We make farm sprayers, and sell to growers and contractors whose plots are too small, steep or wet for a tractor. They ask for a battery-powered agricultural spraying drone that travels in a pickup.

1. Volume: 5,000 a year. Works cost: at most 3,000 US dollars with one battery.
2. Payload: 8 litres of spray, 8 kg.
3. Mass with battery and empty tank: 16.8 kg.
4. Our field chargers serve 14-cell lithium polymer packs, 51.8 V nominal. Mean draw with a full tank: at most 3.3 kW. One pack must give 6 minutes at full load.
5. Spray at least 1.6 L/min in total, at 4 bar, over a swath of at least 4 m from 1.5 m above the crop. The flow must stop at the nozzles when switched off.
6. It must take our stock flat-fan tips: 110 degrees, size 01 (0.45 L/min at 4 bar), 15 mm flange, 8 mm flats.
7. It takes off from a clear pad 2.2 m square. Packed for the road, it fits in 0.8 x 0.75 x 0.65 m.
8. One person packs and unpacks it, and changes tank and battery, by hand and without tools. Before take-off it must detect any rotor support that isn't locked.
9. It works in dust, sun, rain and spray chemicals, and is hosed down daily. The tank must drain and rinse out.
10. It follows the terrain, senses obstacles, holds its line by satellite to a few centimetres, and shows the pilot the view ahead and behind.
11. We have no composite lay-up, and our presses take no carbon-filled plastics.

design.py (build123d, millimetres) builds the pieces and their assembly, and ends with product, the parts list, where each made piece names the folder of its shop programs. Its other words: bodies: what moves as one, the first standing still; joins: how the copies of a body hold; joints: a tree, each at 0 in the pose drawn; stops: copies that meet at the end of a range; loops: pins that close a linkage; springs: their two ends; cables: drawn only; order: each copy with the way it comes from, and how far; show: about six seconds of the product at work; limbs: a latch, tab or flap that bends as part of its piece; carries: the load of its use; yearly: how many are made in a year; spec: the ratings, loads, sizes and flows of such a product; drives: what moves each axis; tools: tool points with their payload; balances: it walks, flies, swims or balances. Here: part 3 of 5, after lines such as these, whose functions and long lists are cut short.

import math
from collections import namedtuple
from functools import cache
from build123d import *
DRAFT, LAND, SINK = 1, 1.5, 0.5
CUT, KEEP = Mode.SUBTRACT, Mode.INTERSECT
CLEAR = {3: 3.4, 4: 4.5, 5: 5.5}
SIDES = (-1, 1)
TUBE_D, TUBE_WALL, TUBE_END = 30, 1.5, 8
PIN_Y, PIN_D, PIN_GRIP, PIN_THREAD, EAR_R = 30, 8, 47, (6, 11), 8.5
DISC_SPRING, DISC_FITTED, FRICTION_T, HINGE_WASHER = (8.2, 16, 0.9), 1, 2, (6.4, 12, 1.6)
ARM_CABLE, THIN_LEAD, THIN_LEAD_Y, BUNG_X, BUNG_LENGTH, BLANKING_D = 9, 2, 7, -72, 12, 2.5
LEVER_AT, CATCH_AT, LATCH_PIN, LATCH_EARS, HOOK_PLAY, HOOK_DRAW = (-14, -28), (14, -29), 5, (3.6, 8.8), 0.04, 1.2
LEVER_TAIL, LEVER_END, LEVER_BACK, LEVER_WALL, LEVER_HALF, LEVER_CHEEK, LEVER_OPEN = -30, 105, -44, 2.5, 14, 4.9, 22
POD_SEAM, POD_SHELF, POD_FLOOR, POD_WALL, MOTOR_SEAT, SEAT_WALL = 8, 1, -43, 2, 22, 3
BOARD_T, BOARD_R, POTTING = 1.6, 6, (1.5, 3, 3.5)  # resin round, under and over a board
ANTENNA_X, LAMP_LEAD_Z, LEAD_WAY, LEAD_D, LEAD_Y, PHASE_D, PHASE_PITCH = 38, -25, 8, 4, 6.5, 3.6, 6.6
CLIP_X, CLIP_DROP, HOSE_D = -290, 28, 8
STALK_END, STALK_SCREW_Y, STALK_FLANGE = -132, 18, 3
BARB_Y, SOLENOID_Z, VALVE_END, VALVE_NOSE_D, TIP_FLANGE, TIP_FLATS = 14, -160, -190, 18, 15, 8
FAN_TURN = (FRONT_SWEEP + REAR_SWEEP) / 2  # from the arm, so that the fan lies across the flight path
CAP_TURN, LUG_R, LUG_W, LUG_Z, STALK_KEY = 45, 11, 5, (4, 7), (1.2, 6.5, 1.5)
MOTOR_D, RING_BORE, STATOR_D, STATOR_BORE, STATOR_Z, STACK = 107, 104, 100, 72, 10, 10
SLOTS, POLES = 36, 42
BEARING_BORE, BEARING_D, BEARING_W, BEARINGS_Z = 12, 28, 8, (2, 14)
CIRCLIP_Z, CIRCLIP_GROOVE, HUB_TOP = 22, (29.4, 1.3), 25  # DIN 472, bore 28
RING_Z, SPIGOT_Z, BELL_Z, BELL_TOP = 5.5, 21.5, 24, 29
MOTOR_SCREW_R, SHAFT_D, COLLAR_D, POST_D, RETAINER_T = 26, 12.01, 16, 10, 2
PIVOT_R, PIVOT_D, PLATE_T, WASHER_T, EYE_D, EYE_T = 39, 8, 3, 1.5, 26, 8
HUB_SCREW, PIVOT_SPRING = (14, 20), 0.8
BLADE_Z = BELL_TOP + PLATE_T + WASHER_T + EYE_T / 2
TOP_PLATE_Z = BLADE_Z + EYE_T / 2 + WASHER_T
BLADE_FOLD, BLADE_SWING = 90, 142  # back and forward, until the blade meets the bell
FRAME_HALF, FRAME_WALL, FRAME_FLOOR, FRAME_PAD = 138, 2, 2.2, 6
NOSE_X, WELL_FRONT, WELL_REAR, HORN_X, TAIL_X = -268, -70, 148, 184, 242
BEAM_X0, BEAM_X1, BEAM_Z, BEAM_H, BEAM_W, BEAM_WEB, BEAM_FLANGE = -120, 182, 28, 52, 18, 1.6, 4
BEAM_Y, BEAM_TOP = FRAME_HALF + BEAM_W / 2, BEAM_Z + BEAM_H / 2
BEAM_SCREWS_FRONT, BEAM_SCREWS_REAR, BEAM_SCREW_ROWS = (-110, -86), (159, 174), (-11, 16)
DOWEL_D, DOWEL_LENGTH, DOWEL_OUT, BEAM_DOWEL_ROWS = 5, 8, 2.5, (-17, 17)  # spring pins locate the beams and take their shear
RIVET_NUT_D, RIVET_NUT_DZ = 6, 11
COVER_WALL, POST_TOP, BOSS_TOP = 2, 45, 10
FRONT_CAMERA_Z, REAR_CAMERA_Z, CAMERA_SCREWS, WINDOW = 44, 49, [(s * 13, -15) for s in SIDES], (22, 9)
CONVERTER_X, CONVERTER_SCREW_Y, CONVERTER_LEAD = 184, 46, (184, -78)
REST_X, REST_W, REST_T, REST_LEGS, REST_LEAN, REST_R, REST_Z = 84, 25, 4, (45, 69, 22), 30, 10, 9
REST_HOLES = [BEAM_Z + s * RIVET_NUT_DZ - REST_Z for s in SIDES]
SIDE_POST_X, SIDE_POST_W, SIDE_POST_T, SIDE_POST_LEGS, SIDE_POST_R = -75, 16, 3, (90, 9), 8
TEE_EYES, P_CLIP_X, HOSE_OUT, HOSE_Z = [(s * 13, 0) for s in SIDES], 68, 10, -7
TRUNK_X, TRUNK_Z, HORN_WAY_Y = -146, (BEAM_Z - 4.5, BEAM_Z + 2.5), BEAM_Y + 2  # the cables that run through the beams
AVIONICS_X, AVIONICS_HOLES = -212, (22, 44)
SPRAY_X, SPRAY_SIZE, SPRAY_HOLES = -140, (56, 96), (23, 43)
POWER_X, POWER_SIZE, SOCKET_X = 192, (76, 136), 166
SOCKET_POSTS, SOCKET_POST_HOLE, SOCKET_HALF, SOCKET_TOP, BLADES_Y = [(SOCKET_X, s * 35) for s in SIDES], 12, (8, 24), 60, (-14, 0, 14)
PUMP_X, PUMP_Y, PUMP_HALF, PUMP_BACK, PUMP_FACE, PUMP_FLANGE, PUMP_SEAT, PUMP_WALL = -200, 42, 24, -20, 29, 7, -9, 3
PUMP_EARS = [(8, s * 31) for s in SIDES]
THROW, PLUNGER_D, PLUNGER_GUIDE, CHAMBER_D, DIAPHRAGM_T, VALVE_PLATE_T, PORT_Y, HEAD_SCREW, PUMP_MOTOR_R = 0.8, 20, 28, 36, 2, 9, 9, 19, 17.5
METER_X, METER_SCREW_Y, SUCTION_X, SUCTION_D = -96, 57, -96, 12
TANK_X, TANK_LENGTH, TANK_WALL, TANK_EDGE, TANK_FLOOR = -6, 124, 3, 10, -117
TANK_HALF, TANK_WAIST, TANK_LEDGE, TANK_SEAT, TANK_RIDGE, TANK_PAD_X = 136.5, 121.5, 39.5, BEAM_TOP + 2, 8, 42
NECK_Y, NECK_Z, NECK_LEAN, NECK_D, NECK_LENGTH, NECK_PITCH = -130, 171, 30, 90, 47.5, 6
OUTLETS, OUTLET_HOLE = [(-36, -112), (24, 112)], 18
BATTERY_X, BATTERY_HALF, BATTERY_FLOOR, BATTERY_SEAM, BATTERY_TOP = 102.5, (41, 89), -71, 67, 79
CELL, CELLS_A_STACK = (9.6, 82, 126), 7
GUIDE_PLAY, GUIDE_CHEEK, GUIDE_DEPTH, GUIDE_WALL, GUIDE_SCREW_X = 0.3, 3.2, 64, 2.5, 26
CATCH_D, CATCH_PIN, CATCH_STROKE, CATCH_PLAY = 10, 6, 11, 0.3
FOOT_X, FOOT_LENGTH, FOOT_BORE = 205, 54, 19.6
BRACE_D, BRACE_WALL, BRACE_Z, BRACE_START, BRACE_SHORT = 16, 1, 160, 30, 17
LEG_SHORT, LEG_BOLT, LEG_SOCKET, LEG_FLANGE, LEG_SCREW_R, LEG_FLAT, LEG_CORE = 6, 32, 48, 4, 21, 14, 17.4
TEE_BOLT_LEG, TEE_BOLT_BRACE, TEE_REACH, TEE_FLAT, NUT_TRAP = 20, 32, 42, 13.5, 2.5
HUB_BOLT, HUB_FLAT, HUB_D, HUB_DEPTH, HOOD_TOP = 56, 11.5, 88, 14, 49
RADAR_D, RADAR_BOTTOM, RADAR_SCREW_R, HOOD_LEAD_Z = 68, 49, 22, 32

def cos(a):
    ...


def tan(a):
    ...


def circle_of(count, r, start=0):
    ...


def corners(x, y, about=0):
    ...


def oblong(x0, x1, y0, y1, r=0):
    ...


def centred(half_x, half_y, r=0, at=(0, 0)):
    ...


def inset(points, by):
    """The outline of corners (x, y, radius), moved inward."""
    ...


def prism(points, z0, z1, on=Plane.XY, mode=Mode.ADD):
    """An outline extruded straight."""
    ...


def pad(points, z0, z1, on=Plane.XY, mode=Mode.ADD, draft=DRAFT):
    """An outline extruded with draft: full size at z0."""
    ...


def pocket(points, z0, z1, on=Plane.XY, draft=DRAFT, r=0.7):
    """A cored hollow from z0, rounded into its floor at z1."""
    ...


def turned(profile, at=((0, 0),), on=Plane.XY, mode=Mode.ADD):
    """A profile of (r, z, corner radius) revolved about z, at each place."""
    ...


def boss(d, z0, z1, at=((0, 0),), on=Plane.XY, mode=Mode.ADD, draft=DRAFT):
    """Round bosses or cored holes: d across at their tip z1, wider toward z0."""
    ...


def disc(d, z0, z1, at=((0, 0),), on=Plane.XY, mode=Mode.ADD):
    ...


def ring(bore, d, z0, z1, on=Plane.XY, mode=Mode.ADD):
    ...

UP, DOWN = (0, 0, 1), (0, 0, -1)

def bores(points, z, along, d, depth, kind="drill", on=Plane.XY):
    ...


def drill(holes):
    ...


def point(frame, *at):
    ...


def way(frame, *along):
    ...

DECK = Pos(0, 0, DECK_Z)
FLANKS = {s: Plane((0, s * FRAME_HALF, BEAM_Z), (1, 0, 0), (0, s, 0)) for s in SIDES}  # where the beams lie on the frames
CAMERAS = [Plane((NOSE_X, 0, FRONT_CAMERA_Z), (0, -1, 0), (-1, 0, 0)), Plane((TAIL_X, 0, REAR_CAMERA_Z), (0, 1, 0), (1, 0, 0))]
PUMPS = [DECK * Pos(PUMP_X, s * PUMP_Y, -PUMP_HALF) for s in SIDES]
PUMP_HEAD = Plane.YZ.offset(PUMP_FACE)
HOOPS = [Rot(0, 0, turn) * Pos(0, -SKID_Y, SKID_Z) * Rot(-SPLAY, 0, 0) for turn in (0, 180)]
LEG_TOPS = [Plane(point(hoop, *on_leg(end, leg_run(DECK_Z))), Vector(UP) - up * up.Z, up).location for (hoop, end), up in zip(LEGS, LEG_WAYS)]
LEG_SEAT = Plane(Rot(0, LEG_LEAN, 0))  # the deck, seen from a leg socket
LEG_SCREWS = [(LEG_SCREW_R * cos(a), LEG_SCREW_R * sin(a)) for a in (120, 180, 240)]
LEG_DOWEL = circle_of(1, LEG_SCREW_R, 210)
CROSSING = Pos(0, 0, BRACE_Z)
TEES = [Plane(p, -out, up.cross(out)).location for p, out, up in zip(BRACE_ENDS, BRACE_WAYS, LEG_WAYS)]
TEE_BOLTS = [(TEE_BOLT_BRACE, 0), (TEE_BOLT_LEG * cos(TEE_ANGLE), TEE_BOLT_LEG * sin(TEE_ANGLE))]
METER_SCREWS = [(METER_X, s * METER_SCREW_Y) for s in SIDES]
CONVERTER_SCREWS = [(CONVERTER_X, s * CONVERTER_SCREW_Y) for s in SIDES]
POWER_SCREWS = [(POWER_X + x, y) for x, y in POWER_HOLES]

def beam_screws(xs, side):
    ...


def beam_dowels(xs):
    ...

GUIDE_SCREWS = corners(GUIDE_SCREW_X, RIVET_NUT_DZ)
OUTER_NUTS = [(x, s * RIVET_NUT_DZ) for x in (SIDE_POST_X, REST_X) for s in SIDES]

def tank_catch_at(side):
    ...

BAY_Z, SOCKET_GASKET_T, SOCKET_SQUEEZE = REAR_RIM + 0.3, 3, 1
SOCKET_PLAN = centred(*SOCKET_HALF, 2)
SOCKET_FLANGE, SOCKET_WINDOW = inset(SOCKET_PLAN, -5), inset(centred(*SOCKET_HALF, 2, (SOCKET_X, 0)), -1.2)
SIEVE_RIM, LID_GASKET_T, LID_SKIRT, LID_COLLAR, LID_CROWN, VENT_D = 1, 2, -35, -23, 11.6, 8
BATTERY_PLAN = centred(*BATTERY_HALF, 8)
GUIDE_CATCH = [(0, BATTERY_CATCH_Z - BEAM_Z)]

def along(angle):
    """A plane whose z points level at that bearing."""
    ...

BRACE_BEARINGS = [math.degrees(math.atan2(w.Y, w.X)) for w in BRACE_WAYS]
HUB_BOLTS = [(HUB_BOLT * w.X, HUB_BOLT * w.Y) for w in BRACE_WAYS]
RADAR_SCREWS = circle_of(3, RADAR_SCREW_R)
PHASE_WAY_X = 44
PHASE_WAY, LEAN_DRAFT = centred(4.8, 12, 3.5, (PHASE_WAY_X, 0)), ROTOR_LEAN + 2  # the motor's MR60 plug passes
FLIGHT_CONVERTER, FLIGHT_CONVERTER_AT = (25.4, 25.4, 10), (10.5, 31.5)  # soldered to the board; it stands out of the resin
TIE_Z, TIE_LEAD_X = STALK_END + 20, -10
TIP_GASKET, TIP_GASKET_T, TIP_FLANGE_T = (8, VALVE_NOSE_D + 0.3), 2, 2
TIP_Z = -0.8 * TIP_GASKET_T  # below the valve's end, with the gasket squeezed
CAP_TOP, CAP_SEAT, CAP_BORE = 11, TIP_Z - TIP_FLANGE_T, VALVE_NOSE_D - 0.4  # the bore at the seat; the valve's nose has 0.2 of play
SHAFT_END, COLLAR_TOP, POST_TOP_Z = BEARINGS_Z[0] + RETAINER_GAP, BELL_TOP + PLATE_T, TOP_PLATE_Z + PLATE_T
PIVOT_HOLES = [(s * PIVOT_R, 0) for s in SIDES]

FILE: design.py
# ======== Diaphragm pump: z along the motor, x along the plunger
# 1.5 mm of net stroke on 28 mm of working diameter is 0.92 ml; at 1220 rpm and 80 % that is 0.9 L/min, which two tips pass at 4 bar.
# Speeding up the liquid in the 8 mm bore of the suction hose takes 0.55 bar. The relief valve opens at 5 bar: 310 N on the plunger,
# 0.25 N m at the motor, and 65 MPa in its shaft, whose front bearing lies 10 mm under the eccentric's middle.

HEAD_SCREWS, HEAD_PLAN = corners(HEAD_SCREW, HEAD_SCREW), centred(PUMP_HALF - 0.5, PUMP_HALF - 0.5, 4)
DIAPHRAGM_D, DIAPHRAGM_HOLE, DIAPHRAGM_ROLL, DIAPHRAGM_SEAT = 42, 6.6, 2, 0.8 * DIAPHRAGM_T
DIAPHRAGM_WASHER, HUB_SQUEEZE = (3.2, 18, 1.2), 0.2  # from each side; the washer comes tight on the plunger's spigot
PUMP_MOTOR_SCREWS, PUMP_PILOT, PLUNGER_TAIL = circle_of(2, PUMP_MOTOR_R, 90), 24, 5


def diaphragm_recess(mode):
    """The diaphragm's seat, room for its roll, and the plunger's guide, whose foot is open: a leak drips clear of the motor."""
    deep = -DIAPHRAGM_SEAT - DIAPHRAGM_ROLL - 0.6
    turned([(0, 0), (DIAPHRAGM_D / 2 + 0.6, 0), (DIAPHRAGM_D / 2 + 0.5, -DIAPHRAGM_SEAT), (CHAMBER_D / 2 + 0.3, -DIAPHRAGM_SEAT), (CHAMBER_D / 2 - 1.5, deep),
            (PLUNGER_GUIDE / 2 + 0.2, deep), (PLUNGER_GUIDE / 2 + 0.05, -PUMP_FLANGE - 1.5), (0, -PUMP_FLANGE - 1.5)], on=PUMP_HEAD, mode=mode)


@cache
def pump_housing_casting():
    half, flange, (ear_x, ear_y) = PUMP_HALF + 0.5, PUMP_FACE - PUMP_FLANGE, PUMP_EARS[1]
    with BuildPart() as part:
        pad(oblong(PUMP_BACK, PUMP_FACE + 6, -half, half, 4), PUMP_HALF, -PUMP_HALF)
        split(bisect_by=PUMP_HEAD, keep=Keep.BOTTOM)
        prism([(PUMP_BACK, PUMP_SEAT), (flange, PUMP_SEAT, 0.8), (flange + 0.5, -PUMP_HALF), (PUMP_BACK, -PUMP_HALF)], -30, 30, Plane.XZ, CUT)
        pad(centred(6, ear_y + 5, 4, (ear_x, 0)), PUMP_HALF, PUMP_HALF - PUMP_WALL)
        pocket(oblong(PUMP_BACK + 2, flange + 1, 2 - half, half - 2, 2), PUMP_HALF, PUMP_SEAT + PUMP_WALL, draft=1.5)
        boss(PUMP_PILOT - 1, PUMP_SEAT + PUMP_WALL, PUMP_SEAT, mode=CUT, draft=3)
        diaphragm_recess(CUT)
    return part.part


PUMP_HOUSING_HOLES = [*bores([(0, 0)], PUMP_SEAT, UP, PUMP_PILOT, 4, "ream"), *bores([(0, 0)], PUMP_BACK, UP, PLUNGER_TAIL + 0.3, 4, on=Plane.YZ),
                      *bores(HEAD_SCREWS, 0, DOWN, 3, 8.5, "tap", PUMP_HEAD), *bores(PUMP_MOTOR_SCREWS, PUMP_SEAT, UP, CLEAR[3], 4), *bores(PUMP_EARS, PUMP_HALF, DOWN, CLEAR[3], 4)]


def make_pump_housing():
    with BuildPart() as part:
        add(pump_housing_casting())
        drill(PUMP_HOUSING_HOLES)
    return part.part


PUMP_SHAFT_D, PUMP_SHAFT_FLAT, ECCENTRIC_D, ECCENTRIC_W, YOKE_D = 8, 3, 12, 7, 21
ECCENTRIC_SEAT, ECCENTRIC_SHOULDER = ECCENTRIC_D + 0.01, 1.5  # m5, for a 63801 bearing


def eccentric(stock):
    """The bearing's seat with a shoulder, round a bore with a flat."""
    half = ECCENTRIC_W / 2
    with BuildPart() as part:
        disc(ECCENTRIC_SEAT + 2 * stock, -half, half, [(0, THROW)])
        disc(ECCENTRIC_D + 2.4, half, half + ECCENTRIC_SHOULDER, [(0, THROW)])
        with BuildSketch():
            Circle(PUMP_SHAFT_D / 2 - 0.006)
            with Locations((0, -PUMP_SHAFT_FLAT)):
                Rectangle(PUMP_SHAFT_D, 1, align=(Align.CENTER, Align.MAX), mode=CUT)
        extrude(amount=ECCENTRIC_W, both=True, mode=CUT)
    return part.part


def make_eccentric():
    return eccentric(0)


PLUNGER_TIP = PUMP_FACE - DIAPHRAGM_SEAT + HUB_SQUEEZE
PLUNGER_END = PLUNGER_TIP + DIAPHRAGM_T - 2 * HUB_SQUEEZE
PLUNGER_PILOT = (2.2, PLUNGER_END, YOKE_D / 2 + 3)


def make_plunger():
    """Guided at its head and its tail. The screw's hole is blind, with 2 mm of wall all round."""
    tip, r = PLUNGER_TIP, PLUNGER_GUIDE / 2
    with BuildPart() as part:
        turned([(0, YOKE_D / 2 + 1), (3.4, YOKE_D / 2 + 1), (3.4, tip - 5.2), (r, tip - 5), (r, tip - 3.2), (PLUNGER_D / 2 + 1.5, tip - 3), (PLUNGER_D / 2 - 0.4, tip - 0.1),
                (DIAPHRAGM_HOLE / 2, tip), (DIAPHRAGM_HOLE / 2, PLUNGER_END), (0, PLUNGER_END)], on=Plane.YZ)
        disc(PLUNGER_TAIL, PUMP_BACK - THROW, -YOKE_D / 2 - 1, on=Plane.YZ)
        for s in SIDES:
            pad(centred(YOKE_D / 2 + 3, YOKE_D / 2 + 3, 11), 0, s * ECCENTRIC_W / 2)
        prism(centred(YOKE_D / 2 + 0.05, YOKE_D / 2 + THROW + 0.3, 9), -5, 5, mode=CUT)
        boss(*PLUNGER_PILOT, on=Plane.YZ, mode=CUT, draft=0.5)
    return part.part


def make_diaphragm():
    """A roll, 8 mm wide, between the clamped rim and the hub: the stroke bends it by 6 %."""
    inner, outer = PLUNGER_D / 2, CHAMBER_D / 2
    dry, wet = ([(DIAPHRAGM_HOLE / 2, z), (inner + shift, z), ((inner + outer) / 2, z - dip, r), (outer - shift, z), (DIAPHRAGM_D / 2, z)]
                for z, shift, dip, r in ((0, 0, 1.5 * DIAPHRAGM_ROLL, 4), (DIAPHRAGM_T, 0.7, 1.25 * DIAPHRAGM_ROLL, 2)))
    with BuildPart() as part:
        turned(dry + wet[::-1])
    return part.part


PORTS, RELIEF_PORT = [(s * PORT_Y, 0) for s in SIDES], (-4, 11)  # inlet, outlet
PLATE_WAYS, HEAD_GASKET_T = [(5.5, PORTS), (3.5, [RELIEF_PORT])], 2
BEAD_H, BEAD_W, HEAD_FOOT_D = 0.5, 1.2, 6.5  # the head's sealing beads and its feet
HEAD_Z = VALVE_PLATE_T + HEAD_GASKET_T - BEAD_H


def make_valve_plate():
    """At the top of the stroke the diaphragm's screw stays 1.4 mm under its roof."""
    with BuildPart() as part:
        pad(HEAD_PLAN, VALVE_PLATE_T, VALVE_PLATE_T - PUMP_WALL)
        boss(DIAPHRAGM_D + 2, VALVE_PLATE_T - 1, 0)
        boss(6.5, VALVE_PLATE_T - 1, 0, HEAD_SCREWS)
        boss(CHAMBER_D, 0, VALVE_PLATE_T - PUMP_WALL, mode=CUT)
        for d, at in PLATE_WAYS:
            disc(d, 0, VALVE_PLATE_T, at, mode=CUT)
        boss(CLEAR[3], 0, VALVE_PLATE_T, HEAD_SCREWS, mode=CUT)
    return part.part


HEAD_GASKET_PLAN = [(x, y, 2) for x, y in circle_of(8, (PUMP_HALF - 0.5) / cos(22.5), 22.5)]  # it lies between the head's feet


def make_head_gasket():
    with BuildPart() as part:
        prism(HEAD_GASKET_PLAN, 0, HEAD_GASKET_T)
        for d, at in PLATE_WAYS:
            disc(d, 0, HEAD_GASKET_T, at, mode=CUT)
    return part.part


HEAD_LENGTH, HEAD_SHOULDER, CHECK_D, CHECK_LENGTH, CHECK_POCKET, RELIEF_D = 29, 15.5, 10, 10, 9.5, 8
SPIGOTS = (9, 6.4)  # for hoses of 12 x 8 and 8 x 5
HEAD_FLANGE = BEAD_H + 3.5
GALLERY_RUN = Vector(RELIEF_PORT) - Vector(PORTS[0])
GALLERY, GALLERY_PLANE = oblong(0, GALLERY_RUN.length + 1.5, -1.6, 1.6, 1), Plane((*PORTS[0], 0), GALLERY_RUN, UP)


def head_passages(mode):
    """The valves' pockets, and the gallery from the relief valve back to the inlet."""
    for port, d in zip(PORTS, SPIGOTS):
        turned([(0, 0), (CHECK_D / 2 + 0.15, 0), (CHECK_D / 2, CHECK_POCKET), (d / 2 - 1.1, CHECK_POCKET), (d / 2 - 1.3, HEAD_LENGTH), (0, HEAD_LENGTH)], [port], mode=mode)
    boss(RELIEF_D, 0, CHECK_POCKET, [RELIEF_PORT], mode=mode)
    pad(GALLERY, 0, HEAD_SHOULDER - 2.5, GALLERY_PLANE, mode)


def make_pump_head():
    """The screws come tight on four feet; a bead round each passage then squeezes the gasket by a quarter."""
    with BuildPart() as part:
        pad(HEAD_PLAN, BEAD_H, HEAD_FLANGE)
        boss(HEAD_FOOT_D, 1, BEAD_H - HEAD_GASKET_T, HEAD_SCREWS)
        boss(CHECK_D + 2 * BEAD_W, 1, 0, PORTS)
        boss(RELIEF_D + 2 * BEAD_W, 1, 0, [RELIEF_PORT])
        pad(inset(GALLERY, -BEAD_W), 1, 0, GALLERY_PLANE)
        boss(CHECK_D + 4, 1, HEAD_SHOULDER, PORTS)
        boss(RELIEF_D + 4, 1, HEAD_SHOULDER, [RELIEF_PORT])
        for port, d in zip(PORTS, SPIGOTS):
            r = d / 2
            turned([(0, 1), (r, 1), (r, HEAD_LENGTH - 5.3), (r + 0.6, HEAD_LENGTH - 5), (r - 0.3, HEAD_LENGTH), (0, HEAD_LENGTH)], [port])  # the clamp sits behind the barb
        head_passages(CUT)
        boss(CLEAR[3], BEAD_H - HEAD_GASKET_T, HEAD_FLANGE, HEAD_SCREWS, mode=CUT)
    return part.part


# ======== Bought parts

HEADS = {"ISO4762": {3: (5.5, 3), 4: (7, 4), 5: (8.5, 5)}, "ISO7380": {3: (5.7, 1.65), 4: (7.6, 2.2), 5: (9.5, 2.75)}, "TAPPING": {2.9: (5.5, 2.4)}}


def make_screw(standard, d, length):
    across, high = HEADS[standard][d]
    r, tip = across / 2, (0.1 * d, 0.8 * d) if standard == "TAPPING" else (0.38 * d, 0.12 * d)
    crown = {"ISO4762": [(r, 0.9 * high), (0.9 * r, high)], "ISO7380": [(r, 0.15 * high), (0.8 * r, 0.6 * high), (0.45 * r, high)], "TAPPING": [(r, 0.55 * high), (0.65 * r, high)]}
    with BuildPart() as part:
        turned([(0, -length), (tip[0], -length), (d / 2, tip[1] - length), (d / 2, 0), (r, 0), *crown[standard], (0, high)])
        prism(circle_of(6, 0.36 * d), 0.45 * high, high, mode=CUT)
    return part.part


def make_locknut(d, flats, nut, height):
    with BuildPart() as part:
        prism(circle_of(6, flats / 2 / cos(30)), 0, nut)
        boss(0.8 * flats, nut, height, draft=15)
        disc(d, 0, height, mode=CUT)
    return part.part


def make_tank_pad():
    with BuildPart() as part:
        turned([(0, 0), (5, 0), (4.2, -3), (0, -3)])
    return part.part


def make_ring(bore, d, width):
    """A washer, a bearing ring or a plain disc."""
    with BuildPart() as part:
        ring(bore, d, 0, width)
    return part.part


RIVET_NUT_LENGTH = 8


def make_rivet_nut():
    """As set, with its bulge behind the beam's web."""
    r = RIVET_NUT_D / 2
    with BuildPart() as part:
        turned([(2.4, 0), (r + SINK, 0), (r, -SINK), (r, -BEAM_WEB), (r + 0.8, -BEAM_WEB), (r + 0.8, -BEAM_WEB - 1), (r, -BEAM_WEB - 1.2),
                (r, -RIVET_NUT_LENGTH), (2, -RIVET_NUT_LENGTH), (2, -2.5), (2.4, -2.1)])
    return part.part


def make_hinge_pin():
    """A shoulder screw. Its shoulder ends inside the far ear, so that the nut sets the friction."""
    r, (d, length) = PIN_D / 2 - 0.015, PIN_THREAD
    end = -PIN_GRIP - length
    with BuildPart() as part:
        turned([(0, 4), (6, 4), (6.5, 3.5), (6.5, 0), (r, 0), (r, 0.5 - PIN_GRIP), (r - 0.5, -PIN_GRIP), (d / 2, -PIN_GRIP), (d / 2, end + 0.7), (d / 2 - 0.7, end), (0, end)])
        prism(circle_of(6, 2.3), 1, 4, mode=CUT)
    return part.part


def make_spring_pin():
    with BuildPart() as part:
        ring(DOWEL_D - 2, DOWEL_D, DOWEL_OUT - DOWEL_LENGTH, DOWEL_OUT)
        chamfer(part.edges().filter_by(GeomType.CIRCLE).group_by(SortBy.RADIUS)[-1], 0.4)
    return part.part


def make_latch_pin():
    """Three ridges on its middle half bite into the ears; the lever bears on its plain ends."""
    with BuildPart() as part:
        disc(LATCH_PIN, -LEVER_HALF, LEVER_HALF)
        chamfer(part.edges().filter_by(GeomType.CIRCLE), 0.5)
        disc(1, -LEVER_HALF / 2, LEVER_HALF / 2, circle_of(3, LATCH_PIN / 2 - 0.46))
    return part.part

def make_catch_body(length):
    """The knurled sleeve of an indexing plunger, with its spring and its rest inside; its collar bears at z = 0."""
    r, bore = CATCH_D / 2 + 0.045, CATCH_PIN / 2 + 0.03
    with BuildPart() as part:
        turned([(bore, -length), (r - 0.3, -length), (r, 0.3 - length), (r, 0), (6.5, 0), (6.5, 2), (bore, 2)])
    return part.part


def make_catch(length):
    r, end = CATCH_PIN / 2, -length - CATCH_STROKE
    with BuildPart() as part:
        turned([(0, end), (r - 0.8, end), (r, end + 1), (r, 2), (5.5, 2), (5.5, 8, 2), (9, 10), (9, 14, 2), (0, 14)])
    return part.part


MOUNT_BORE, MOUNT_WAIST, MOUNT_D, MOUNT_H, MOUNT_LIP = 5.5, 8.5, 11, 6, 1.5


def make_socket_mount():
    bore, waist, r = MOUNT_BORE / 2, MOUNT_WAIST / 2 + 0.1, MOUNT_D / 2
    with BuildPart() as part:
        turned([(bore, -0.2), (r, -0.2), (r, MOUNT_LIP), (waist, MOUNT_LIP), (waist, MOUNT_H - MOUNT_LIP), (r, MOUNT_H - MOUNT_LIP), (r, MOUNT_H + 0.2), (bore, MOUNT_H + 0.2)])
    return part.part


def make_socket_screw():
    with BuildPart() as part:
        turned([(0, -7), (1.5, -7), (2, -6.5), (2, 0), (MOUNT_BORE / 2, 0), (MOUNT_BORE / 2, MOUNT_H), (MOUNT_D / 2, MOUNT_H), (MOUNT_D / 2, MOUNT_H + 2, 0.5), (0, MOUNT_H + 2)])
        prism(circle_of(6, 1.45), MOUNT_H, MOUNT_H + 2, mode=CUT)
    return part.part


def make_disc_spring():
    """As fitted; its rim stands on z = 0."""
    bore, d, t = DISC_SPRING
    with BuildPart() as part:
        turned([(bore / 2, DISC_FITTED - t), (d / 2, 0), (d / 2, t), (bore / 2, DISC_FITTED)])
    return part.part


def make_block(length, width, height, r=1):
    with BuildPart() as part:
        prism(centred(length / 2, width / 2, r), 0, height)
    return part.part


def make_circlip():
    with BuildPart() as part:
        ring(24, CIRCLIP_GROOVE[0], 0, 1.2)
        prism(oblong(0, 20, -2.5, 2.5), 0, 2, mode=CUT)
    return part.part


def make_stator():
    middle = STATOR_Z + STACK / 2
    with BuildPart() as tooth:
        prism(centred(1.6, STACK / 2, at=(0, middle)), 38, 49, Plane.YZ)
        prism(centred(3.2, STACK / 2 + 2.5, at=(0, middle)), 40, 47.5, Plane.YZ)
    with BuildPart() as part:
        ring(STATOR_BORE, STATOR_BORE + 6, STATOR_Z, STATOR_Z + STACK)
        ring(STATOR_D - 3, STATOR_D, STATOR_Z, STATOR_Z + STACK)
        with PolarLocations(0, SLOTS):
            add(tooth.part)
    return part.part


def make_magnet_ring():
    with BuildPart() as part:
        with BuildSketch(Plane.XY.offset(STATOR_Z - 1)):
            Circle(RING_BORE / 2 - 0.03)
            Circle(STATOR_D / 2 + 0.4, mode=CUT)
            with PolarLocations(STATOR_D / 2 + 0.5, POLES):
                Rectangle(1.6, 1, mode=CUT)
        extrude(amount=SPIGOT_Z - STATOR_Z + 1)
    return part.part


BARB_TOP, UNION_NUT_D = STALK_END + 8, 11


def make_nozzle_valve(side):
    """Its passage is drawn open."""
    barb, across = [(0, side * BARB_Y)], Plane((0, 0, SOLENOID_Z), (1, 0, 0), (0, side, 0))
    half, low, top = LUG_W / 2, VALVE_END + LUG_Z[0], VALVE_END + LUG_Z[1]
    with BuildPart() as part:
        turned([(0, STALK_END), (9.5, STALK_END), (9.5, STALK_END - 10), (8, STALK_END - 12), (8, VALVE_END + CAP_TOP + 2),
                (VALVE_NOSE_D / 2, VALVE_END + CAP_TOP + 1), (VALVE_NOSE_D / 2, VALVE_END + 1.2), (7.8, VALVE_END), (0, VALVE_END)])
        with BuildPart() as lugs:  # ramps on both sides draw the cap up
            prism([(-half, low), (half, low), (half, top - 0.6), (half - 1.2, top), (1.2 - half, top), (-half, top - 0.6)], -LUG_R, LUG_R, along(side * FAN_TURN + CAP_TURN))
            disc(2 * LUG_R, low, top, mode=KEEP)
        add(lugs.part)
        prism(centred(STALK_KEY[0] + 0.05, STALK_KEY[1] + 0.5), STALK_END - STALK_KEY[2] - 0.3, STALK_END, mode=CUT)
        disc(16, -14, 0, [(0, SOLENOID_Z)], Plane.YZ)
        prism(centred(10.5, 10.5, 6, (0, SOLENOID_Z)), -42, -12, Plane.YZ)
        disc(10, 0, BARB_Y + 5, on=across)
        disc(6.5, SOLENOID_Z, BARB_TOP, barb)
        disc(UNION_NUT_D, BARB_TOP - 7, BARB_TOP, barb)
        disc(4, SOLENOID_Z, BARB_TOP, barb, mode=CUT)
        disc(5, -3, BARB_Y + 3, on=across, mode=CUT)
        disc(4, VALVE_END, SOLENOID_Z, mode=CUT)
        disc(4, STALK_END - 10, STALK_END, mode=CUT)
    return part.part


def make_spray_tip():
    with BuildPart() as part:
        turned([(2.5, 0), (TIP_FLANGE / 2, 0), (TIP_FLANGE / 2, -TIP_FLANGE_T), (5.2, -TIP_FLANGE_T), (4.5, -15, 2), (0.6, -15), (0.6, -10), (2.5, -8)])
        prism([(0, -11.5), (1.4, -15), (-1.4, -15)], -6, 6, Plane.XZ, CUT)
        for s in SIDES:
            prism(oblong(s * TIP_FLATS / 2, s * 8, -6, 6), -15, -TIP_FLANGE_T, mode=CUT)
    return part.part


def make_radio_antenna():
    with BuildPart() as part:
        turned([(0, 7), (2.5, 7), (2.5, 0), (5, 0), (5, -14), (4, -17), (3.8, -102, 2), (0, -102)])
    return part.part


def make_camera():
    """Camera between two lamps, with a foot for two screws."""
    depth = 30
    with BuildPart() as part:
        prism(centred(WINDOW[0] - 1.5, WINDOW[1] - 1.5, 3), 0, depth)
        prism(oblong(-18, 18, -19, 0, 3), 0, 2)
        disc(12, depth, depth + 1)
        disc(7, depth - 1, depth + 1, [(-13, 0), (0, 0), (13, 0)], mode=CUT)
        disc(CLEAR[3], 0, 2, CAMERA_SCREWS, mode=CUT)
    return part.part


AVIONICS_H = 28


def make_avionics():
    x, y = AVIONICS_HOLES
    with BuildPart() as part:
        prism(centred(x + 8, y + 5, 5), 0, 3)
        prism(centred(x + 8, y - 6, 5), 3, AVIONICS_H)
        for k in (-3, -2, 2, 3):
            prism(centred(x + 4, 1.5, at=(0, 7 * k + math.copysign(11, k))), AVIONICS_H - 3, AVIONICS_H, mode=CUT)
        disc(CLEAR[3], 0, 3, corners(x, y), mode=CUT)
    return part.part


def make_converter():
    with BuildPart() as part:
        prism(centred(24, CONVERTER_SCREW_Y - 7, 3), -32, 0)
        prism(centred(10, CONVERTER_SCREW_Y + 6, 3), -2, 0)
        for k in range(-3, 4):
            prism(centred(1.5, CONVERTER_SCREW_Y, at=(6 * k, 0)), -32, -24, mode=CUT)
        disc(CLEAR[3], -2, 0, [(0, y) for _, y in CONVERTER_SCREWS], mode=CUT)
    return part.part


METER_HALF, METER_PORT = (13, 43), 9


def make_flow_meter():
    inlets = [(s * (PUMP_Y - PORT_Y), -PUMP_HALF) for s in SIDES]
    with BuildPart() as part:
        prism(centred(*METER_HALF, 3), -PUMP_HALF - 8, 0)
        prism(centred(6, METER_SCREW_Y + 5, 4), -3, 0)
        disc(UNION_NUT_D, -METER_HALF[0] - METER_PORT, 0, inlets, Plane.YZ)
        disc(UNION_NUT_D, -METER_HALF[1] - METER_PORT, METER_HALF[1] + METER_PORT, [(0, -PUMP_HALF)], Plane.XZ)
        disc(4, -30, 0, inlets, Plane.YZ, CUT)
        for s in SIDES:
            disc(4.5, s * 30, s * 60, [(0, -PUMP_HALF)], Plane.XZ, CUT)
        disc(CLEAR[3], -3, 0, [(0, y) for _, y in METER_SCREWS], mode=CUT)
    return part.part


def make_hose_tee():
    """Push-in tee with two mounting eyes; y outward."""
    with BuildPart() as part:
        disc(13, -19, 19, [(HOSE_OUT, HOSE_Z)], Plane.YZ)
        disc(12, -HOSE_OUT, BEAM_W / 2 - 0.5, [(0, HOSE_Z)], Plane.XZ)
        prism(oblong(-18, 18, -5, HOSE_OUT + 2, 2), -3, 0)
        disc(HOSE_D, -19, 19, [(HOSE_OUT, HOSE_Z)], Plane.YZ, CUT)
        disc(HOSE_D - 0.2, -HOSE_OUT, 10, [(0, HOSE_Z)], Plane.XZ, CUT)
        disc(CLEAR[3], -3, 0, TEE_EYES, mode=CUT)
    return part.part


def make_p_clip():
    with BuildPart() as part:
        prism(oblong(-4, 4, -5, HOSE_OUT + 1), -1.5, 0)
        ring(HOSE_D + 1, 12.5, -4, 4, Plane.YZ.shift_origin((0, HOSE_OUT, HOSE_Z)))
        disc(CLEAR[3], -1.5, 0, mode=CUT)
    return part.part


PUMP_MOTOR_LENGTH, PUMP_SHAFT_TAIL = 20, 1


def make_pump_motor():
    """Its shaft shows at the back, where the press's anvil bears on it."""
    bore, pilot = PUMP_SHAFT_D / 2 + 0.1, PUMP_PILOT / 2 - 0.02
    with BuildPart() as part:
        turned([(bore, 2), (pilot - 0.4, 2), (pilot, 1.6), (pilot, 0), (21, 0), (21, -PUMP_MOTOR_LENGTH, 2), (bore, -PUMP_MOTOR_LENGTH)])
        disc(3, -7, 0, PUMP_MOTOR_SCREWS, mode=CUT)
    return part.part


def make_pump_shaft():
    end = ECCENTRIC_W / 2 + 1 - PUMP_SEAT
    with BuildPart() as part:
        disc(PUMP_SHAFT_D, -PUMP_MOTOR_LENGTH - PUMP_SHAFT_TAIL, end)
        prism(oblong(-5, 5, -5, -PUMP_SHAFT_FLAT), -PUMP_SEAT - ECCENTRIC_W / 2 - ECCENTRIC_SHOULDER, end, mode=CUT)
    return part.part


def make_check_valve():
    """It passes liquid toward +z; its lips are drawn open."""
    half = CHECK_LENGTH / 2
    with BuildPart() as part:
        turned([(3, -half), (CHECK_D / 2, -half), (CHECK_D / 2, half), (3.6, half), (3.6, -1), (2.8, half - 1.5), (2.4, half - 1.5)])
    return part.part


def make_relief_valve():
    """Drawn shut. Its inlet face seals on the head gasket."""
    with BuildPart() as part:
        turned([(0, 3), (1.75, 3), (1.75, 0), (RELIEF_D / 2, 0), (RELIEF_D / 2, CHECK_POCKET), (1.5, CHECK_POCKET), (1.5, 5), (0, 5)])
    return part.part


def make_hose_clamp(spigot):
    r = spigot / 2
    with BuildPart() as part:
        ring(spigot, spigot + 3.6, 0, 5)
        prism(oblong(-2, 2, r + 1, r + 4.3, 1), 0, 5)
    return part.part


def make_cable_tie():
    """Round the stalk and the valve's lead."""
    with BuildPart() as part:
        disc(17.6, 0, 2.5)
        disc(LEAD_D + 2, 0, 2.5, [(TIE_LEAD_X, 0)])
        prism(oblong(8, 12, -2, 2), 0, 2.5)
        disc(15.8, 0, 2.5, mode=CUT)
        disc(LEAD_D + 0.4, 0, 2.5, [(TIE_LEAD_X, 0)], mode=CUT)
    return part.part


OUTLET_BARB, GROMMET_TOP = (30, 0, -13), 4.5
# The stem of a tank fitting, whose barb locks behind the grommet, and its foot
FITTING = [(6.5, GROMMET_TOP + 3), (7.8, GROMMET_TOP + 0.3), (7.8, GROMMET_TOP), (7.1, GROMMET_TOP), (7.1, -2), (14, -2), (14, -22), (11, -24), (10, -39, 3), (0, -39)]


def make_tank_outlet():
    """Self-closing outlet with its strainer, slotted down to the grommet; the hose's barb points along x."""
    with BuildPart() as part:
        turned([(0, 12), (6, 12), *FITTING])
        disc(10, 0, OUTLET_BARB[0], [(0, OUTLET_BARB[2])], Plane.YZ)
        disc(10, -18, 12, mode=CUT)
        prism(centred(9, 2), GROMMET_TOP, 12, mode=CUT)
        disc(7.5, 0, OUTLET_BARB[0], [(0, OUTLET_BARB[2])], Plane.YZ, CUT)
    return part.part


def make_level_sensor():
    """Its prism falls dry 6 mm before the outlet draws air."""
    with BuildPart() as part:
        turned([(0, GROMMET_TOP + 9), (3, GROMMET_TOP + 6), (3, GROMMET_TOP + 3), *FITTING])
    return part.part


def make_grommet():
    r = OUTLET_HOLE / 2 + 0.2
    with BuildPart() as part:
        turned([(6.9, -2), (12, -2), (12, 0), (r, 0), (r, TANK_WALL + 0.3), (r + 0.8, TANK_WALL + 0.4), (r - 0.4, GROMMET_TOP), (6.9, GROMMET_TOP)])
    return part.part


ARM_LEADS = [(ARM_CABLE, [(0, 0)]), (THIN_LEAD, [(s * THIN_LEAD_Y, 0) for s in SIDES])]


def make_cable_sleeve(hole, length, leads=()):
    """A split grommet: open, or closed round its leads, each (diameter, places)."""
    r = hole / 2
    with BuildPart() as part:
        turned([(0, 1.2), (r + 1.7, 1.2), (r + 1.7, 0), (r + 0.25, 0), (r + 0.25, 0.8 - length), (r - 0.4, -length), (0, -length)])
        for d, at in leads or [(hole - 2.4, [(0, 0)])]:
            disc(d, -length, 1.2, at, mode=CUT)
    return part.part


def make_tube_bung():
    """Its two lips shut the pod off from the tube, and it holds the far end of the cable's coil."""
    r = TUBE_D / 2 - TUBE_WALL - 0.3
    lips = [p for z in (1.5, 6.5) for p in ((r, z), (r + 1.4, z + 2.4), (r + 1.4, z + 3), (r, z + 3))]
    with BuildPart() as part:
        turned([(0, 0), (r - 0.5, 0), *lips, (r, BUNG_LENGTH), (0, BUNG_LENGTH)])
        for d, at in ARM_LEADS:
            disc(d, 0, BUNG_LENGTH, at, mode=CUT)
    return part.part


PHASE_WIRES = [(PHASE_WAY_X, k * (PHASE_D + 1)) for k in (-1, 0, 1)]


def make_phase_grommet():
    """The stator carrier keeps it in its tapered seat."""
    with BuildPart() as part:
        pad(inset(PHASE_WAY, -0.25), 0, -SEAT_WALL - 1, draft=LEAN_DRAFT)
        disc(PHASE_D, -SEAT_WALL - 1, 0, PHASE_WIRES, mode=CUT)
    return part.part


def make_potting(size, holes, posts=(), plugs=()):
    """Resin, cast round a tested board; its screws' lands and its plugs' mouths stay free. Of the parts in it only the power plugs and the flight controller's converter are cut out"""
    plan, (rim, under, over) = centred(size[0] / 2, size[1] / 2, BOARD_R), POTTING
    with BuildPart() as part:
        prism(inset(plan, -rim), -under, BOARD_T + over)
        prism(plan, 0, BOARD_T, mode=CUT)
        for d, at in ((8.5, holes), (SOCKET_POST_HOLE, posts)):
            if at:
                disc(d, -under, BOARD_T + over, at, mode=CUT)
        for plug in plugs:
            prism(plug, 0, BOARD_T + over, mode=CUT)
    return part.part


def make_sieve():
    r = NECK_D / 2
    with BuildPart() as part:
        turned([(r - 0.5, 0), (r - 0.5, SIEVE_RIM), (r - 4.8, SIEVE_RIM), (r - 12.8, -44), (0, -44), (0, -45), (r - 12, -45), (r - 4, 0)])
    return part.part


def make_vent():
    with BuildPart() as part:
        turned([(1, -6), (VENT_D / 2 - 0.6, -6), (VENT_D / 2 + 0.7, -2.9), (VENT_D / 2 + 0.1, -2.6), (VENT_D / 2 + 0.1, 0), (9, 0), (8, 5, 2), (1, 5)])
    return part.part


SOCKET_LEAD_Z, SOCKET_SEAT = 39, BAY_Z - SOCKET_GASKET_T + SOCKET_SQUEEZE


def make_battery_socket():
    """Its ears float by 1 mm on two rubber mounts, so that the guides take the pack's side loads."""
    eyes = [(0, y) for _, y in SOCKET_POSTS]
    with BuildPart() as part:
        prism(SOCKET_PLAN, SOCKET_LEAD_Z - 5, SOCKET_TOP)
        prism(SOCKET_FLANGE, SOCKET_SEAT - 2, SOCKET_SEAT)
        prism(centred(7, eyes[1][1] + 7, 5), POST_TOP + MOUNT_LIP, POST_TOP + MOUNT_H - MOUNT_LIP)
        disc(MOUNT_WAIST, POST_TOP, POST_TOP + MOUNT_H, eyes, mode=CUT)
        for y in BLADES_Y:
            prism(centred(4, 1, at=(0, y)), SOCKET_TOP, SOCKET_TOP + 12)
    return part.part


def make_battery_plug():
    """Its shoulder is shut in between case and lid."""
    with BuildPart() as part:
        prism(SOCKET_PLAN, SOCKET_TOP + 0.5, BATTERY_SEAM)
        prism(inset(SOCKET_PLAN, -2.5), BATTERY_SEAM, BATTERY_TOP - COVER_WALL)
        for y in BLADES_Y:
            slot = [(-3, 0), (3, 0), (1.02, 4), (1.02, 13.5), (-1.02, 13.5), (-1.02, 4)]  # a lead-in, and the sprung contacts on both faces of the blade
            prism([(y + u, SOCKET_TOP + v) for u, v in slot], -5.5, 5.5, Plane.YZ, CUT)
    return part.part


def make_cell_wrap():
    """Foam round both stacks, as the case squeezes it."""
    z0, z1 = BATTERY_FLOOR + 12, BATTERY_FLOOR + CELL[2] - 4
    with BuildPart() as part:
        pad(inset(BATTERY_PLAN, COVER_WALL - 0.4 + (BATTERY_SEAM - z1) * tan(DRAFT)), z1, z0)
        prism(centred(CELLS_A_STACK * CELL[0] / 2, CELL[1] + 0.5, 1), z0, z1, mode=CUT)
    return part.part


def make_power_button():
    with BuildPart() as part:
        turned([(0, -9), (6.15, -9), (6.15, 0), (8, 0), (7.5, 1.5), (4.5, 1.5), (4.5, 2.5), (0, 2.5)])
    return part.part


RADAR_H = BRACE_Z - HUB_DEPTH - RADAR_BOTTOM


def make_radar_housing():
    """Base with the scanner's motor, and the dome."""
    r = RADAR_D / 2
    with BuildPart() as part:
        turned([(0.5, 0), (r - 2, 0, 5), (r, RADAR_H - 22), (r, RADAR_H), (0, RADAR_H), (0, RADAR_H - 6), (4.05, RADAR_H - 6), (4.05, RADAR_H - 22),
                (r - 2, RADAR_H - 22), (r - 4, 2, 3), (0.5, 2)])
        disc(3, RADAR_H - 7, RADAR_H, RADAR_SCREWS, mode=CUT)
    return part.part


def make_radar_scanner():
    """Shaft, coupling coil and antenna board."""
    with BuildPart() as part:
        disc(8, RADAR_H - 24, RADAR_H - 6.1)
        disc(44, RADAR_H - 28, RADAR_H - 23.5)
        prism(centred(25, 4, 1), 8, RADAR_H - 28)
    return part.part


# ======== Where each copy goes, in the order of assembly

PLACES, BODIES, JOINS, JOINTS, LIMBS, STOPS, SPRINGS, DRIVES, LOOPS, ORDER = {}, {"frame": []}, [], [], [], [], [], [], [], []
FLIP, EAST, WEST, HANDS = Rot(180, 0, 0), (1, 0, 0), (-1, 0, 0), {-1: "left", 1: "right"}


def place(piece, spot, body):
    PLACES.setdefault(piece, []).append(spot)
    name = f"{piece}-{len(PLACES[piece])}"
    BODIES.setdefault(body, []).append(name)
    return name


def fit(steps, piece, spot, body="frame", come=UP, travel=50, **joins):
    """Places a copy, which comes from that side of its own frame, and joins it: press=other."""
    name = place(piece, spot, body)
    steps.append({"put": [name], "from": way(spot, *come), "travel": travel} if steps else {"put": [name]})
    JOINS.extend([name, other, how] for how, other in joins.items())
    return name


def fit_unit(steps, spot, fixed, moving, come=UP, travel=50):
    """Places both parts, each (piece, body), of a bought unit."""
    names = [fit(steps, fixed[0], spot, fixed[1], come, travel), place(moving[0], spot, moving[1])]
    steps[-1]["put"] = names
    return names


def fasten(steps, piece, frame, points, z, head=UP, body="frame", travel=20):
    """Screws or nuts that bear at the height z of that frame."""
    names = [place(piece, frame * Pos(*p, z) * (FLIP if head == DOWN else Pos()), body) for p in points]
    steps.append({"put": names, "from": way(frame, *head), "travel": travel})
    return names


def bolt(steps, piece, frame, points, half):
    fasten(steps, piece, frame, points, half, travel=50)
    fasten(steps, "Locknut M4", frame, points, -half, DOWN, travel=12)


def bring(steps, name, group, frame, come=UP, travel=60):
    steps += [{"group": name, "steps": group}, {"put": ["@" + name], "from": way(frame, *come), "travel": travel}]


def joint(name, kind, on, moves, frame, axis=UP, **words):
    JOINTS.append({"name": name, "type": kind, "on": on, "moves": moves, "at": frame.position, "axis": way(frame, *axis), **words})


def fit_catch(steps, piece, side, spot, seat):
    """An indexing plunger, pressed into its seat."""
    name = f"{HANDS[side]} {piece.lower()}"
    parts = fit_unit(steps, spot, (piece + " sleeve", "frame"), (piece, name))
    JOINS.append([parts[0], seat, "press"])
    joint(name, "slide", "frame", name, spot, range=[0, CATCH_STROKE], holds_by=parts)


def drawn_back(piece):
    return {f"{hand} {piece.lower()}": CATCH_STROKE for hand in HANDS.values()}


def lower_in(name, steps, travel):
    """Tank or battery, past its drawn-back catches."""
    bring(ORDER, name, steps, DECK, travel=travel)
    ORDER[-1]["aside"] = {f"{name.title()} catch-{k}": (0, s * CATCH_STROKE, 0) for k, s in enumerate(SIDES, 1)}


def build_beam(side):
    steps, flank = [], DECK * FLANKS[side].location
    beam = fit(steps, HANDS[side].title() + " beam", DECK * Pos(0, side * BEAM_Y, BEAM_Z))
    for spot in [Pos(BATTERY_X + x, z) * FLIP for x, z in GUIDE_SCREWS] + [Pos(*p, BEAM_W) for p in OUTER_NUTS]:
        fit(steps, "Rivet nut", flank * spot, travel=15, stake=beam)
    for s in SIDES:
        fit(steps, "Tank pad", DECK * Pos(TANK_X + s * TANK_PAD_X, side * (BEAM_Y - 2), BEAM_TOP) * FLIP, come=DOWN, glue=beam)
    fit_catch(steps, "Tank catch", side, flank * Pos(*tank_catch_at(side), BEAM_W), beam)
    bring(ORDER, HANDS[side] + " beam", steps, flank)


def build_frame(steps, piece, beam_xs, grommet, ways):
    frame = fit(steps, piece, DECK)
    for spot in ways:
        fit(steps, grommet, DECK * spot, travel=15, press=frame)
    for s in SIDES:
        for dowel in beam_dowels(beam_xs):
            fit(steps, "Spring pin", DECK * FLANKS[s].location * Pos(*dowel), travel=15, press=frame)
    return steps


def build_centre_frame():
    build_frame(ORDER, "Front frame", BEAM_SCREWS_FRONT, "Trunk grommet", [FLANKS[s].location * Pos(TRUNK_X, 0) for s in SIDES])
    build_beam(-1)
    ways = [Pos(*CONVERTER_LEAD, FRAME_FLOOR), *(Pos(HORN_X, s * HORN_WAY_Y, BEAM_Z) * Rot(0, -90, 0) for s in SIDES)]
    bring(ORDER, "rear frame", build_frame([], "Rear frame", BEAM_SCREWS_REAR, "Cable grommet", ways), DECK, (0, 1, 0))
    build_beam(1)
    for s in SIDES:
        fasten(ORDER, "Cap screw M5x8", DECK * FLANKS[s].location, beam_screws(BEAM_SCREWS_FRONT + BEAM_SCREWS_REAR, s), BEAM_WEB, travel=30)
        guide, steps = DECK * Plane((BATTERY_X, s * FRAME_HALF, BEAM_Z), (s, 0, 0), (0, -s, 0)).location, []
        fit_catch(steps, "Battery catch", s, guide * Pos(*GUIDE_CATCH[0]) * FLIP, fit(steps, "Battery guide", guide))
        bring(ORDER, HANDS[s] + " guide", steps, guide)
        fasten(ORDER, "Button screw M4x10", guide, GUIDE_SCREWS, GUIDE_WALL, travel=80)
        for piece, x, thick, length in (("Arm rest", REST_X, REST_T, 12), ("Side post", SIDE_POST_X, SIDE_POST_T, 10)):
            foot = DECK * Pos(x, s * (FRAME_HALF + BEAM_W + thick / 2), REST_Z) * Rot(0, 0, s * 90)
            fit(ORDER, piece, foot, come=EAST)
            fasten(ORDER, f"Button screw M4x{length}", foot * Plane.YZ.location, [(0, run) for run in REST_HOLES], thick / 2)


def build_landing_gear():
    for k, hoop in enumerate(HOOPS):
        steps = []
        tube = fit(steps, "Skid hoop", hoop)
        for s in SIDES:
            foot = place("Foot", hoop * Pos(s * FOOT_X, 0, 0), "frame")
            steps.append({"put": [foot], "along": tube})
            JOINS.append([foot, tube, "press"])
        for top in LEG_TOPS[2 * k:2 * k + 2]:
            socket = fit(steps, "Leg socket", top)
            fit(steps, "Spring pin", top * LEG_SEAT.location * Pos(*LEG_DOWEL[0]), travel=15, press=socket)
            bolt(steps, "Button screw M4x35", top * Plane.XZ.location, [(0, -LEG_BOLT)], LEG_FLAT + 0.02)
        bring(ORDER, f"skid {k + 1}", steps, DECK, DOWN)
        for top in LEG_TOPS[2 * k:2 * k + 2]:
            fasten(ORDER, "Cap screw M4x12", top * LEG_SEAT.location, LEG_SCREWS, -LEG_FLANGE, DOWN)
    for k, (tee, bearing) in enumerate(zip(TEES, BRACE_BEARINGS), 1):
        steps = []
        mate = fit(steps, "Tee mate", tee)
        for spot in TEE_BOLTS:
            fit(steps, "Locknut M4", tee * Pos(*spot, -TEE_FLAT) * FLIP, travel=12, press=mate)
        fit(ORDER, "Tee half", tee)
        fit(ORDER, "Brace", CROSSING * Rot(0, 0, bearing), come=way((CROSSING * Rot(0, 0, bearing)).inverse() * tee, *DOWN), travel=12)
        bring(ORDER, f"tee {k}", steps, tee, DOWN)
        fasten(ORDER, "Button screw M4x35", tee, TEE_BOLTS, TEE_FLAT, travel=50)
    steps, radar = [], Pos(0, 0, RADAR_BOTTOM)
    fit(steps, "Radar tray", CROSSING * FLIP)
    parts = fit_unit(steps, radar, ("Radar housing", "frame"), ("Radar scanner", "scanner"), DOWN)
    fasten(steps, "Button screw M3x8", CROSSING, RADAR_SCREWS, 2.5 - HUB_DEPTH)
    bring(ORDER, "radar", steps, CROSSING, DOWN, 20)
    fit(ORDER, "Radar hood", CROSSING)
    bolt(ORDER, "Button screw M4x30", CROSSING, HUB_BOLTS, HUB_FLAT)
    joint("radar scan", "hinge", "frame", "scanner", radar)
    DRIVES.append({"joint": "radar scan", "by": parts, "rated": 0.03, "peak": 0.08, "speed": 5400, "brake": False})


def build_pump_head(cover):
    steps = []
    head = fit(steps, "Pump head", cover)
    inlet, outlet = (cover * Pos(*port, CHECK_POCKET / 2) for port in PORTS)
    fit(steps, "Check valve", inlet * FLIP)
    fit(steps, "Check valve", outlet, come=DOWN)
    fit(steps, "Relief valve", cover * Pos(*RELIEF_PORT), come=DOWN)
    for piece, port in zip(("Suction clamp", "Hose clamp"), PORTS):
        fit(steps, piece, cover * Pos(*port, HEAD_SHOULDER + 3), crimp=head)
    return steps


def build_pump(s, pump):
    side = HANDS[s]
    crank, slider, steps, drive, cam_steps = side + " crank", side + " plunger", [], [], []
    head = pump * PUMP_HEAD.location * Rot(0, 0, 90 + s * 90)  # the inlet lies outboard
    fit(steps, "Pump housing", pump)
    fit(steps, "Plunger", pump, slider, EAST, 60)
    motor = fit_unit(drive, pump * Pos(0, 0, PUMP_SEAT), ("Pump motor", "frame"), ("Pump shaft", crank))
    cam = fit(cam_steps, "Eccentric", pump * Rot(0, 180, 0), crank, press=motor[1])
    fit(cam_steps, "Pump bearing", pump * Pos(0, THROW, -ECCENTRIC_W / 2), crank, press=cam)
    bring(drive, side + " eccentric", cam_steps, pump, travel=30)  # pressed on with the shaft's tail on the anvil, so that no force passes the motor's bearings
    bring(steps, side + " pump drive", drive, pump, DOWN, 30)
    fasten(steps, "Button screw M3x8", pump, PUMP_MOTOR_SCREWS, PUMP_SEAT + PUMP_WALL, travel=45)
    fit(steps, "Diaphragm", head * Pos(0, 0, -DIAPHRAGM_SEAT))
    hub = head * Pos(0, 0, PLUNGER_END - PUMP_FACE)
    fit(steps, "Diaphragm washer", hub, slider)
    fasten(steps, "Tapping screw 2.9x9.5", hub, [(0, 0)], DIAPHRAGM_WASHER[2], body=slider)
    fit(steps, "Valve plate", head)
    fit(steps, "Head gasket", head * Pos(0, 0, VALVE_PLATE_T))
    bring(steps, side + " pump head", build_pump_head(head * Pos(0, 0, HEAD_Z)), head)
    fasten(steps, "Cap screw M3x20", head, HEAD_SCREWS, HEAD_Z + HEAD_FLANGE, travel=30)
    bring(ORDER, side + " pump", steps, pump, DOWN)
    fasten(ORDER, "Button screw M3x8", pump, PUMP_EARS, PUMP_HALF - PUMP_WALL, DOWN)
    joint(side + " pump", "hinge", "frame", crank, pump)
    joint(side + " stroke", "slide", "frame", slider, head, range=[-THROW, THROW])
    LOOPS.append({"between": [slider, crank], "type": "slot", "at": point(pump, 0, THROW, 0), "axis": UP, "along": (0, 1, 0)})
    DRIVES.append({"joint": side + " pump", "by": motor, "rated": 0.12, "peak": 0.3, "speed": 15600, "brake": False})


def fit_potted(name, spot, screws, parts=()):
    steps = []
    board = fit(steps, name + " board", spot)
    for piece, at in parts:
        fit(steps, piece, spot * Pos(*at, BOARD_T), glue=board)
    resin = place(name + " potting", spot, "frame")
    steps.append({"put": [resin], "in_place": "poured"})
    JOINS.append([resin, board, "glue"])
    bring(ORDER, name.lower() + " module", steps, DECK, travel=100)
    fasten(ORDER, "Button screw M3x8", DECK, screws, BOSS_TOP + BOARD_T)


def build_socket():
    steps, spot = [], DECK * Pos(SOCKET_X, 0, 0)
    socket = fit(steps, "Battery socket", spot)
    for post in SOCKET_POSTS:
        fit(steps, "Socket mount", DECK * Pos(*post, POST_TOP), come=DOWN, travel=20, press=socket)
    fit(steps, "Socket gasket", spot * Pos(0, 0, SOCKET_SEAT), glue=socket)
    bring(ORDER, "socket", steps, DECK)
    fasten(ORDER, "Socket screw", DECK, SOCKET_POSTS, POST_TOP, travel=35)


def build_equipment():
    for s, pump in zip(SIDES, PUMPS):
        build_pump(s, pump)
    fit(ORDER, "Flow meter", DECK * Pos(METER_X, 0, 0), come=DOWN)
    fasten(ORDER, "Button screw M3x8", DECK, METER_SCREWS, -3, DOWN, travel=10)
    for s in SIDES:
        under = lambda x: DECK * Pos(x, s * BEAM_Y, BEAM_Z - BEAM_H / 2) * Rot(0, 0, 90 - s * 90)
        fit(ORDER, "Hose tee", under(METER_X), come=DOWN)
        fasten(ORDER, "Button screw M3x8", under(METER_X), TEE_EYES, -3, DOWN)
        fit(ORDER, "P-clip", under(P_CLIP_X), come=DOWN)
        fasten(ORDER, "Button screw M3x6", under(P_CLIP_X), [(0, 0)], -1.5, DOWN)
    fit_potted("Power", DECK * Pos(POWER_X, 0, BOSS_TOP), POWER_SCREWS, [("Flight converter", FLIGHT_CONVERTER_AT)])
    build_socket()
    fit(ORDER, "Converter", DECK * Pos(CONVERTER_X, 0, 0), come=DOWN)
    fasten(ORDER, "Button screw M3x8", DECK, CONVERTER_SCREWS, -2, DOWN)
    fit_potted("Spray", DECK * Pos(SPRAY_X, 0, BOSS_TOP), corners(*SPRAY_HOLES, SPRAY_X))
    avionics = fit(ORDER, "Avionics module", DECK * Pos(AVIONICS_X, 0, BOSS_TOP), travel=100)
    fasten(ORDER, "Button screw M3x8", DECK, corners(*AVIONICS_HOLES, AVIONICS_X), BOSS_TOP + 3)
    fit(ORDER, "Upward radar", DECK * Pos(AVIONICS_X, 0, BOSS_TOP + AVIONICS_H), glue=avionics)
    for camera in CAMERAS:
        fit(ORDER, "Camera", DECK * camera.location)
        fasten(ORDER, "Button screw M3x8", DECK * camera.location, CAMERA_SCREWS, 2)


def build_motor(name, motor, rotor):
    arm, bell_body, steps, bell_steps = name + " arm", name + " hub", [], []
    carrier = fit(steps, "Stator carrier", motor, arm)
    bell = fit(bell_steps, "Bell", rotor, bell_body)
    ring_copy = fit(bell_steps, "Rotor ring", rotor, bell_body, DOWN, press=bell)
    magnets = fit(bell_steps, "Magnet ring", rotor, bell_body, DOWN, glue=ring_copy)
    shaft = fit(bell_steps, "Motor shaft", rotor, bell_body, press=bell)
    for z in BEARINGS_Z:
        outer, inner = fit_unit(steps, motor * Pos(0, 0, z), ("Motor bearing outer", arm), ("Motor bearing inner", bell_body))
        JOINS.extend([[outer, carrier, "press"], [inner, shaft, "press"]])
        if z == BEARINGS_Z[0]:
            fit(steps, "Bearing spacer", motor * Pos(0, 0, z + BEARING_W), bell_body)
    fit(steps, "Circlip", motor * Pos(0, 0, CIRCLIP_Z), arm, snap=carrier)
    stator = fit(steps, "Stator", motor, arm, glue=carrier)
    bring(steps, name + " bell", bell_steps, motor)
    fit(steps, "Shaft retainer", rotor * Pos(0, 0, BEARINGS_Z[0] - RETAINER_T), bell_body, DOWN)
    fasten(steps, "Button screw M5x10", rotor, [(0, 0)], BEARINGS_Z[0] - RETAINER_T, DOWN, bell_body)
    joint(name + " rotor", "hinge", arm, bell_body, motor)
    # 84 rpm/V is 0.114 N m/A: 32 A steady, 55 A at the peak. The blades give 61 N at 2830 rpm and 2.2 N m, and 110 N at 3800 rpm and 3.9 N m.
    DRIVES.append({"joint": name + " rotor", "by": [stator, magnets], "rated": 3.6, "peak": 6.2, "speed": 22800, "brake": False})
    return steps

def build_propeller(arm, rotor, pivots):
    hub, steps = arm.name + " hub", []
    plate = fit(steps, "Lower hub plate", rotor * Pos(0, 0, BELL_TOP), hub)
    for k, pivot in enumerate(pivots, 1):
        body = f"{arm.name} blade {k}"
        fit(steps, "Pivot pin", pivot * Pos(0, 0, BELL_TOP), hub, DOWN, press=plate)
        fit(steps, "Blade washer", pivot * Pos(0, 0, BELL_TOP + PLATE_T), hub)
        blade_copy = fit(steps, "CCW blade" if arm.spin > 0 else "CW blade", pivot * Pos(0, 0, BLADE_Z), body)
        washer = fit(steps, "Blade washer", pivot * Pos(0, 0, TOP_PLATE_Z - WASHER_T), hub)
        joint(f"{arm.name} pivot {k}", "hinge", hub, body, pivot * Pos(0, 0, BLADE_Z), range=sorted([-arm.spin * BLADE_FOLD, arm.spin * BLADE_SWING]), holds_by=[washer, blade_copy])
    fit(steps, "Top hub plate", rotor * Pos(0, 0, TOP_PLATE_Z), hub)
    fasten(steps, "Pivot wave spring", rotor, PIVOT_HOLES, POST_TOP_Z, body=hub)
    fasten(steps, "Shaft retainer", rotor, PIVOT_HOLES, POST_TOP_Z + PIVOT_SPRING, body=hub)
    fasten(steps, "Button screw M5x10", rotor, PIVOT_HOLES, POST_TOP_Z + PIVOT_SPRING + RETAINER_T, body=hub)
    return steps


def build_stalk(arm, stalk, body):
    steps, cap_steps, end = [], [], stalk * Pos(0, 0, VALVE_END) * Rot(0, 0, arm.spin * FAN_TURN)
    fit(steps, "Stalk", stalk, body)
    fit(steps, "Left nozzle valve" if arm.spin > 0 else "Right nozzle valve", stalk, body, DOWN)
    fasten(steps, "Cap screw M4x10", stalk, [(0, 0)], STALK_END + 3, body=body, travel=110)
    cap = fit(cap_steps, "Nozzle cap", end, body)
    fit(cap_steps, "Spray tip", end * Pos(0, 0, TIP_Z), body)
    fit(cap_steps, "Tip gasket", end * Pos(0, 0, TIP_Z), body, press=cap)
    bring(steps, arm.name + " nozzle", cap_steps, end, DOWN, 20)
    steps[-1]["turn"] = {"at": end.position, "axis": way(end, *UP), "angle": CAP_TURN}
    return steps
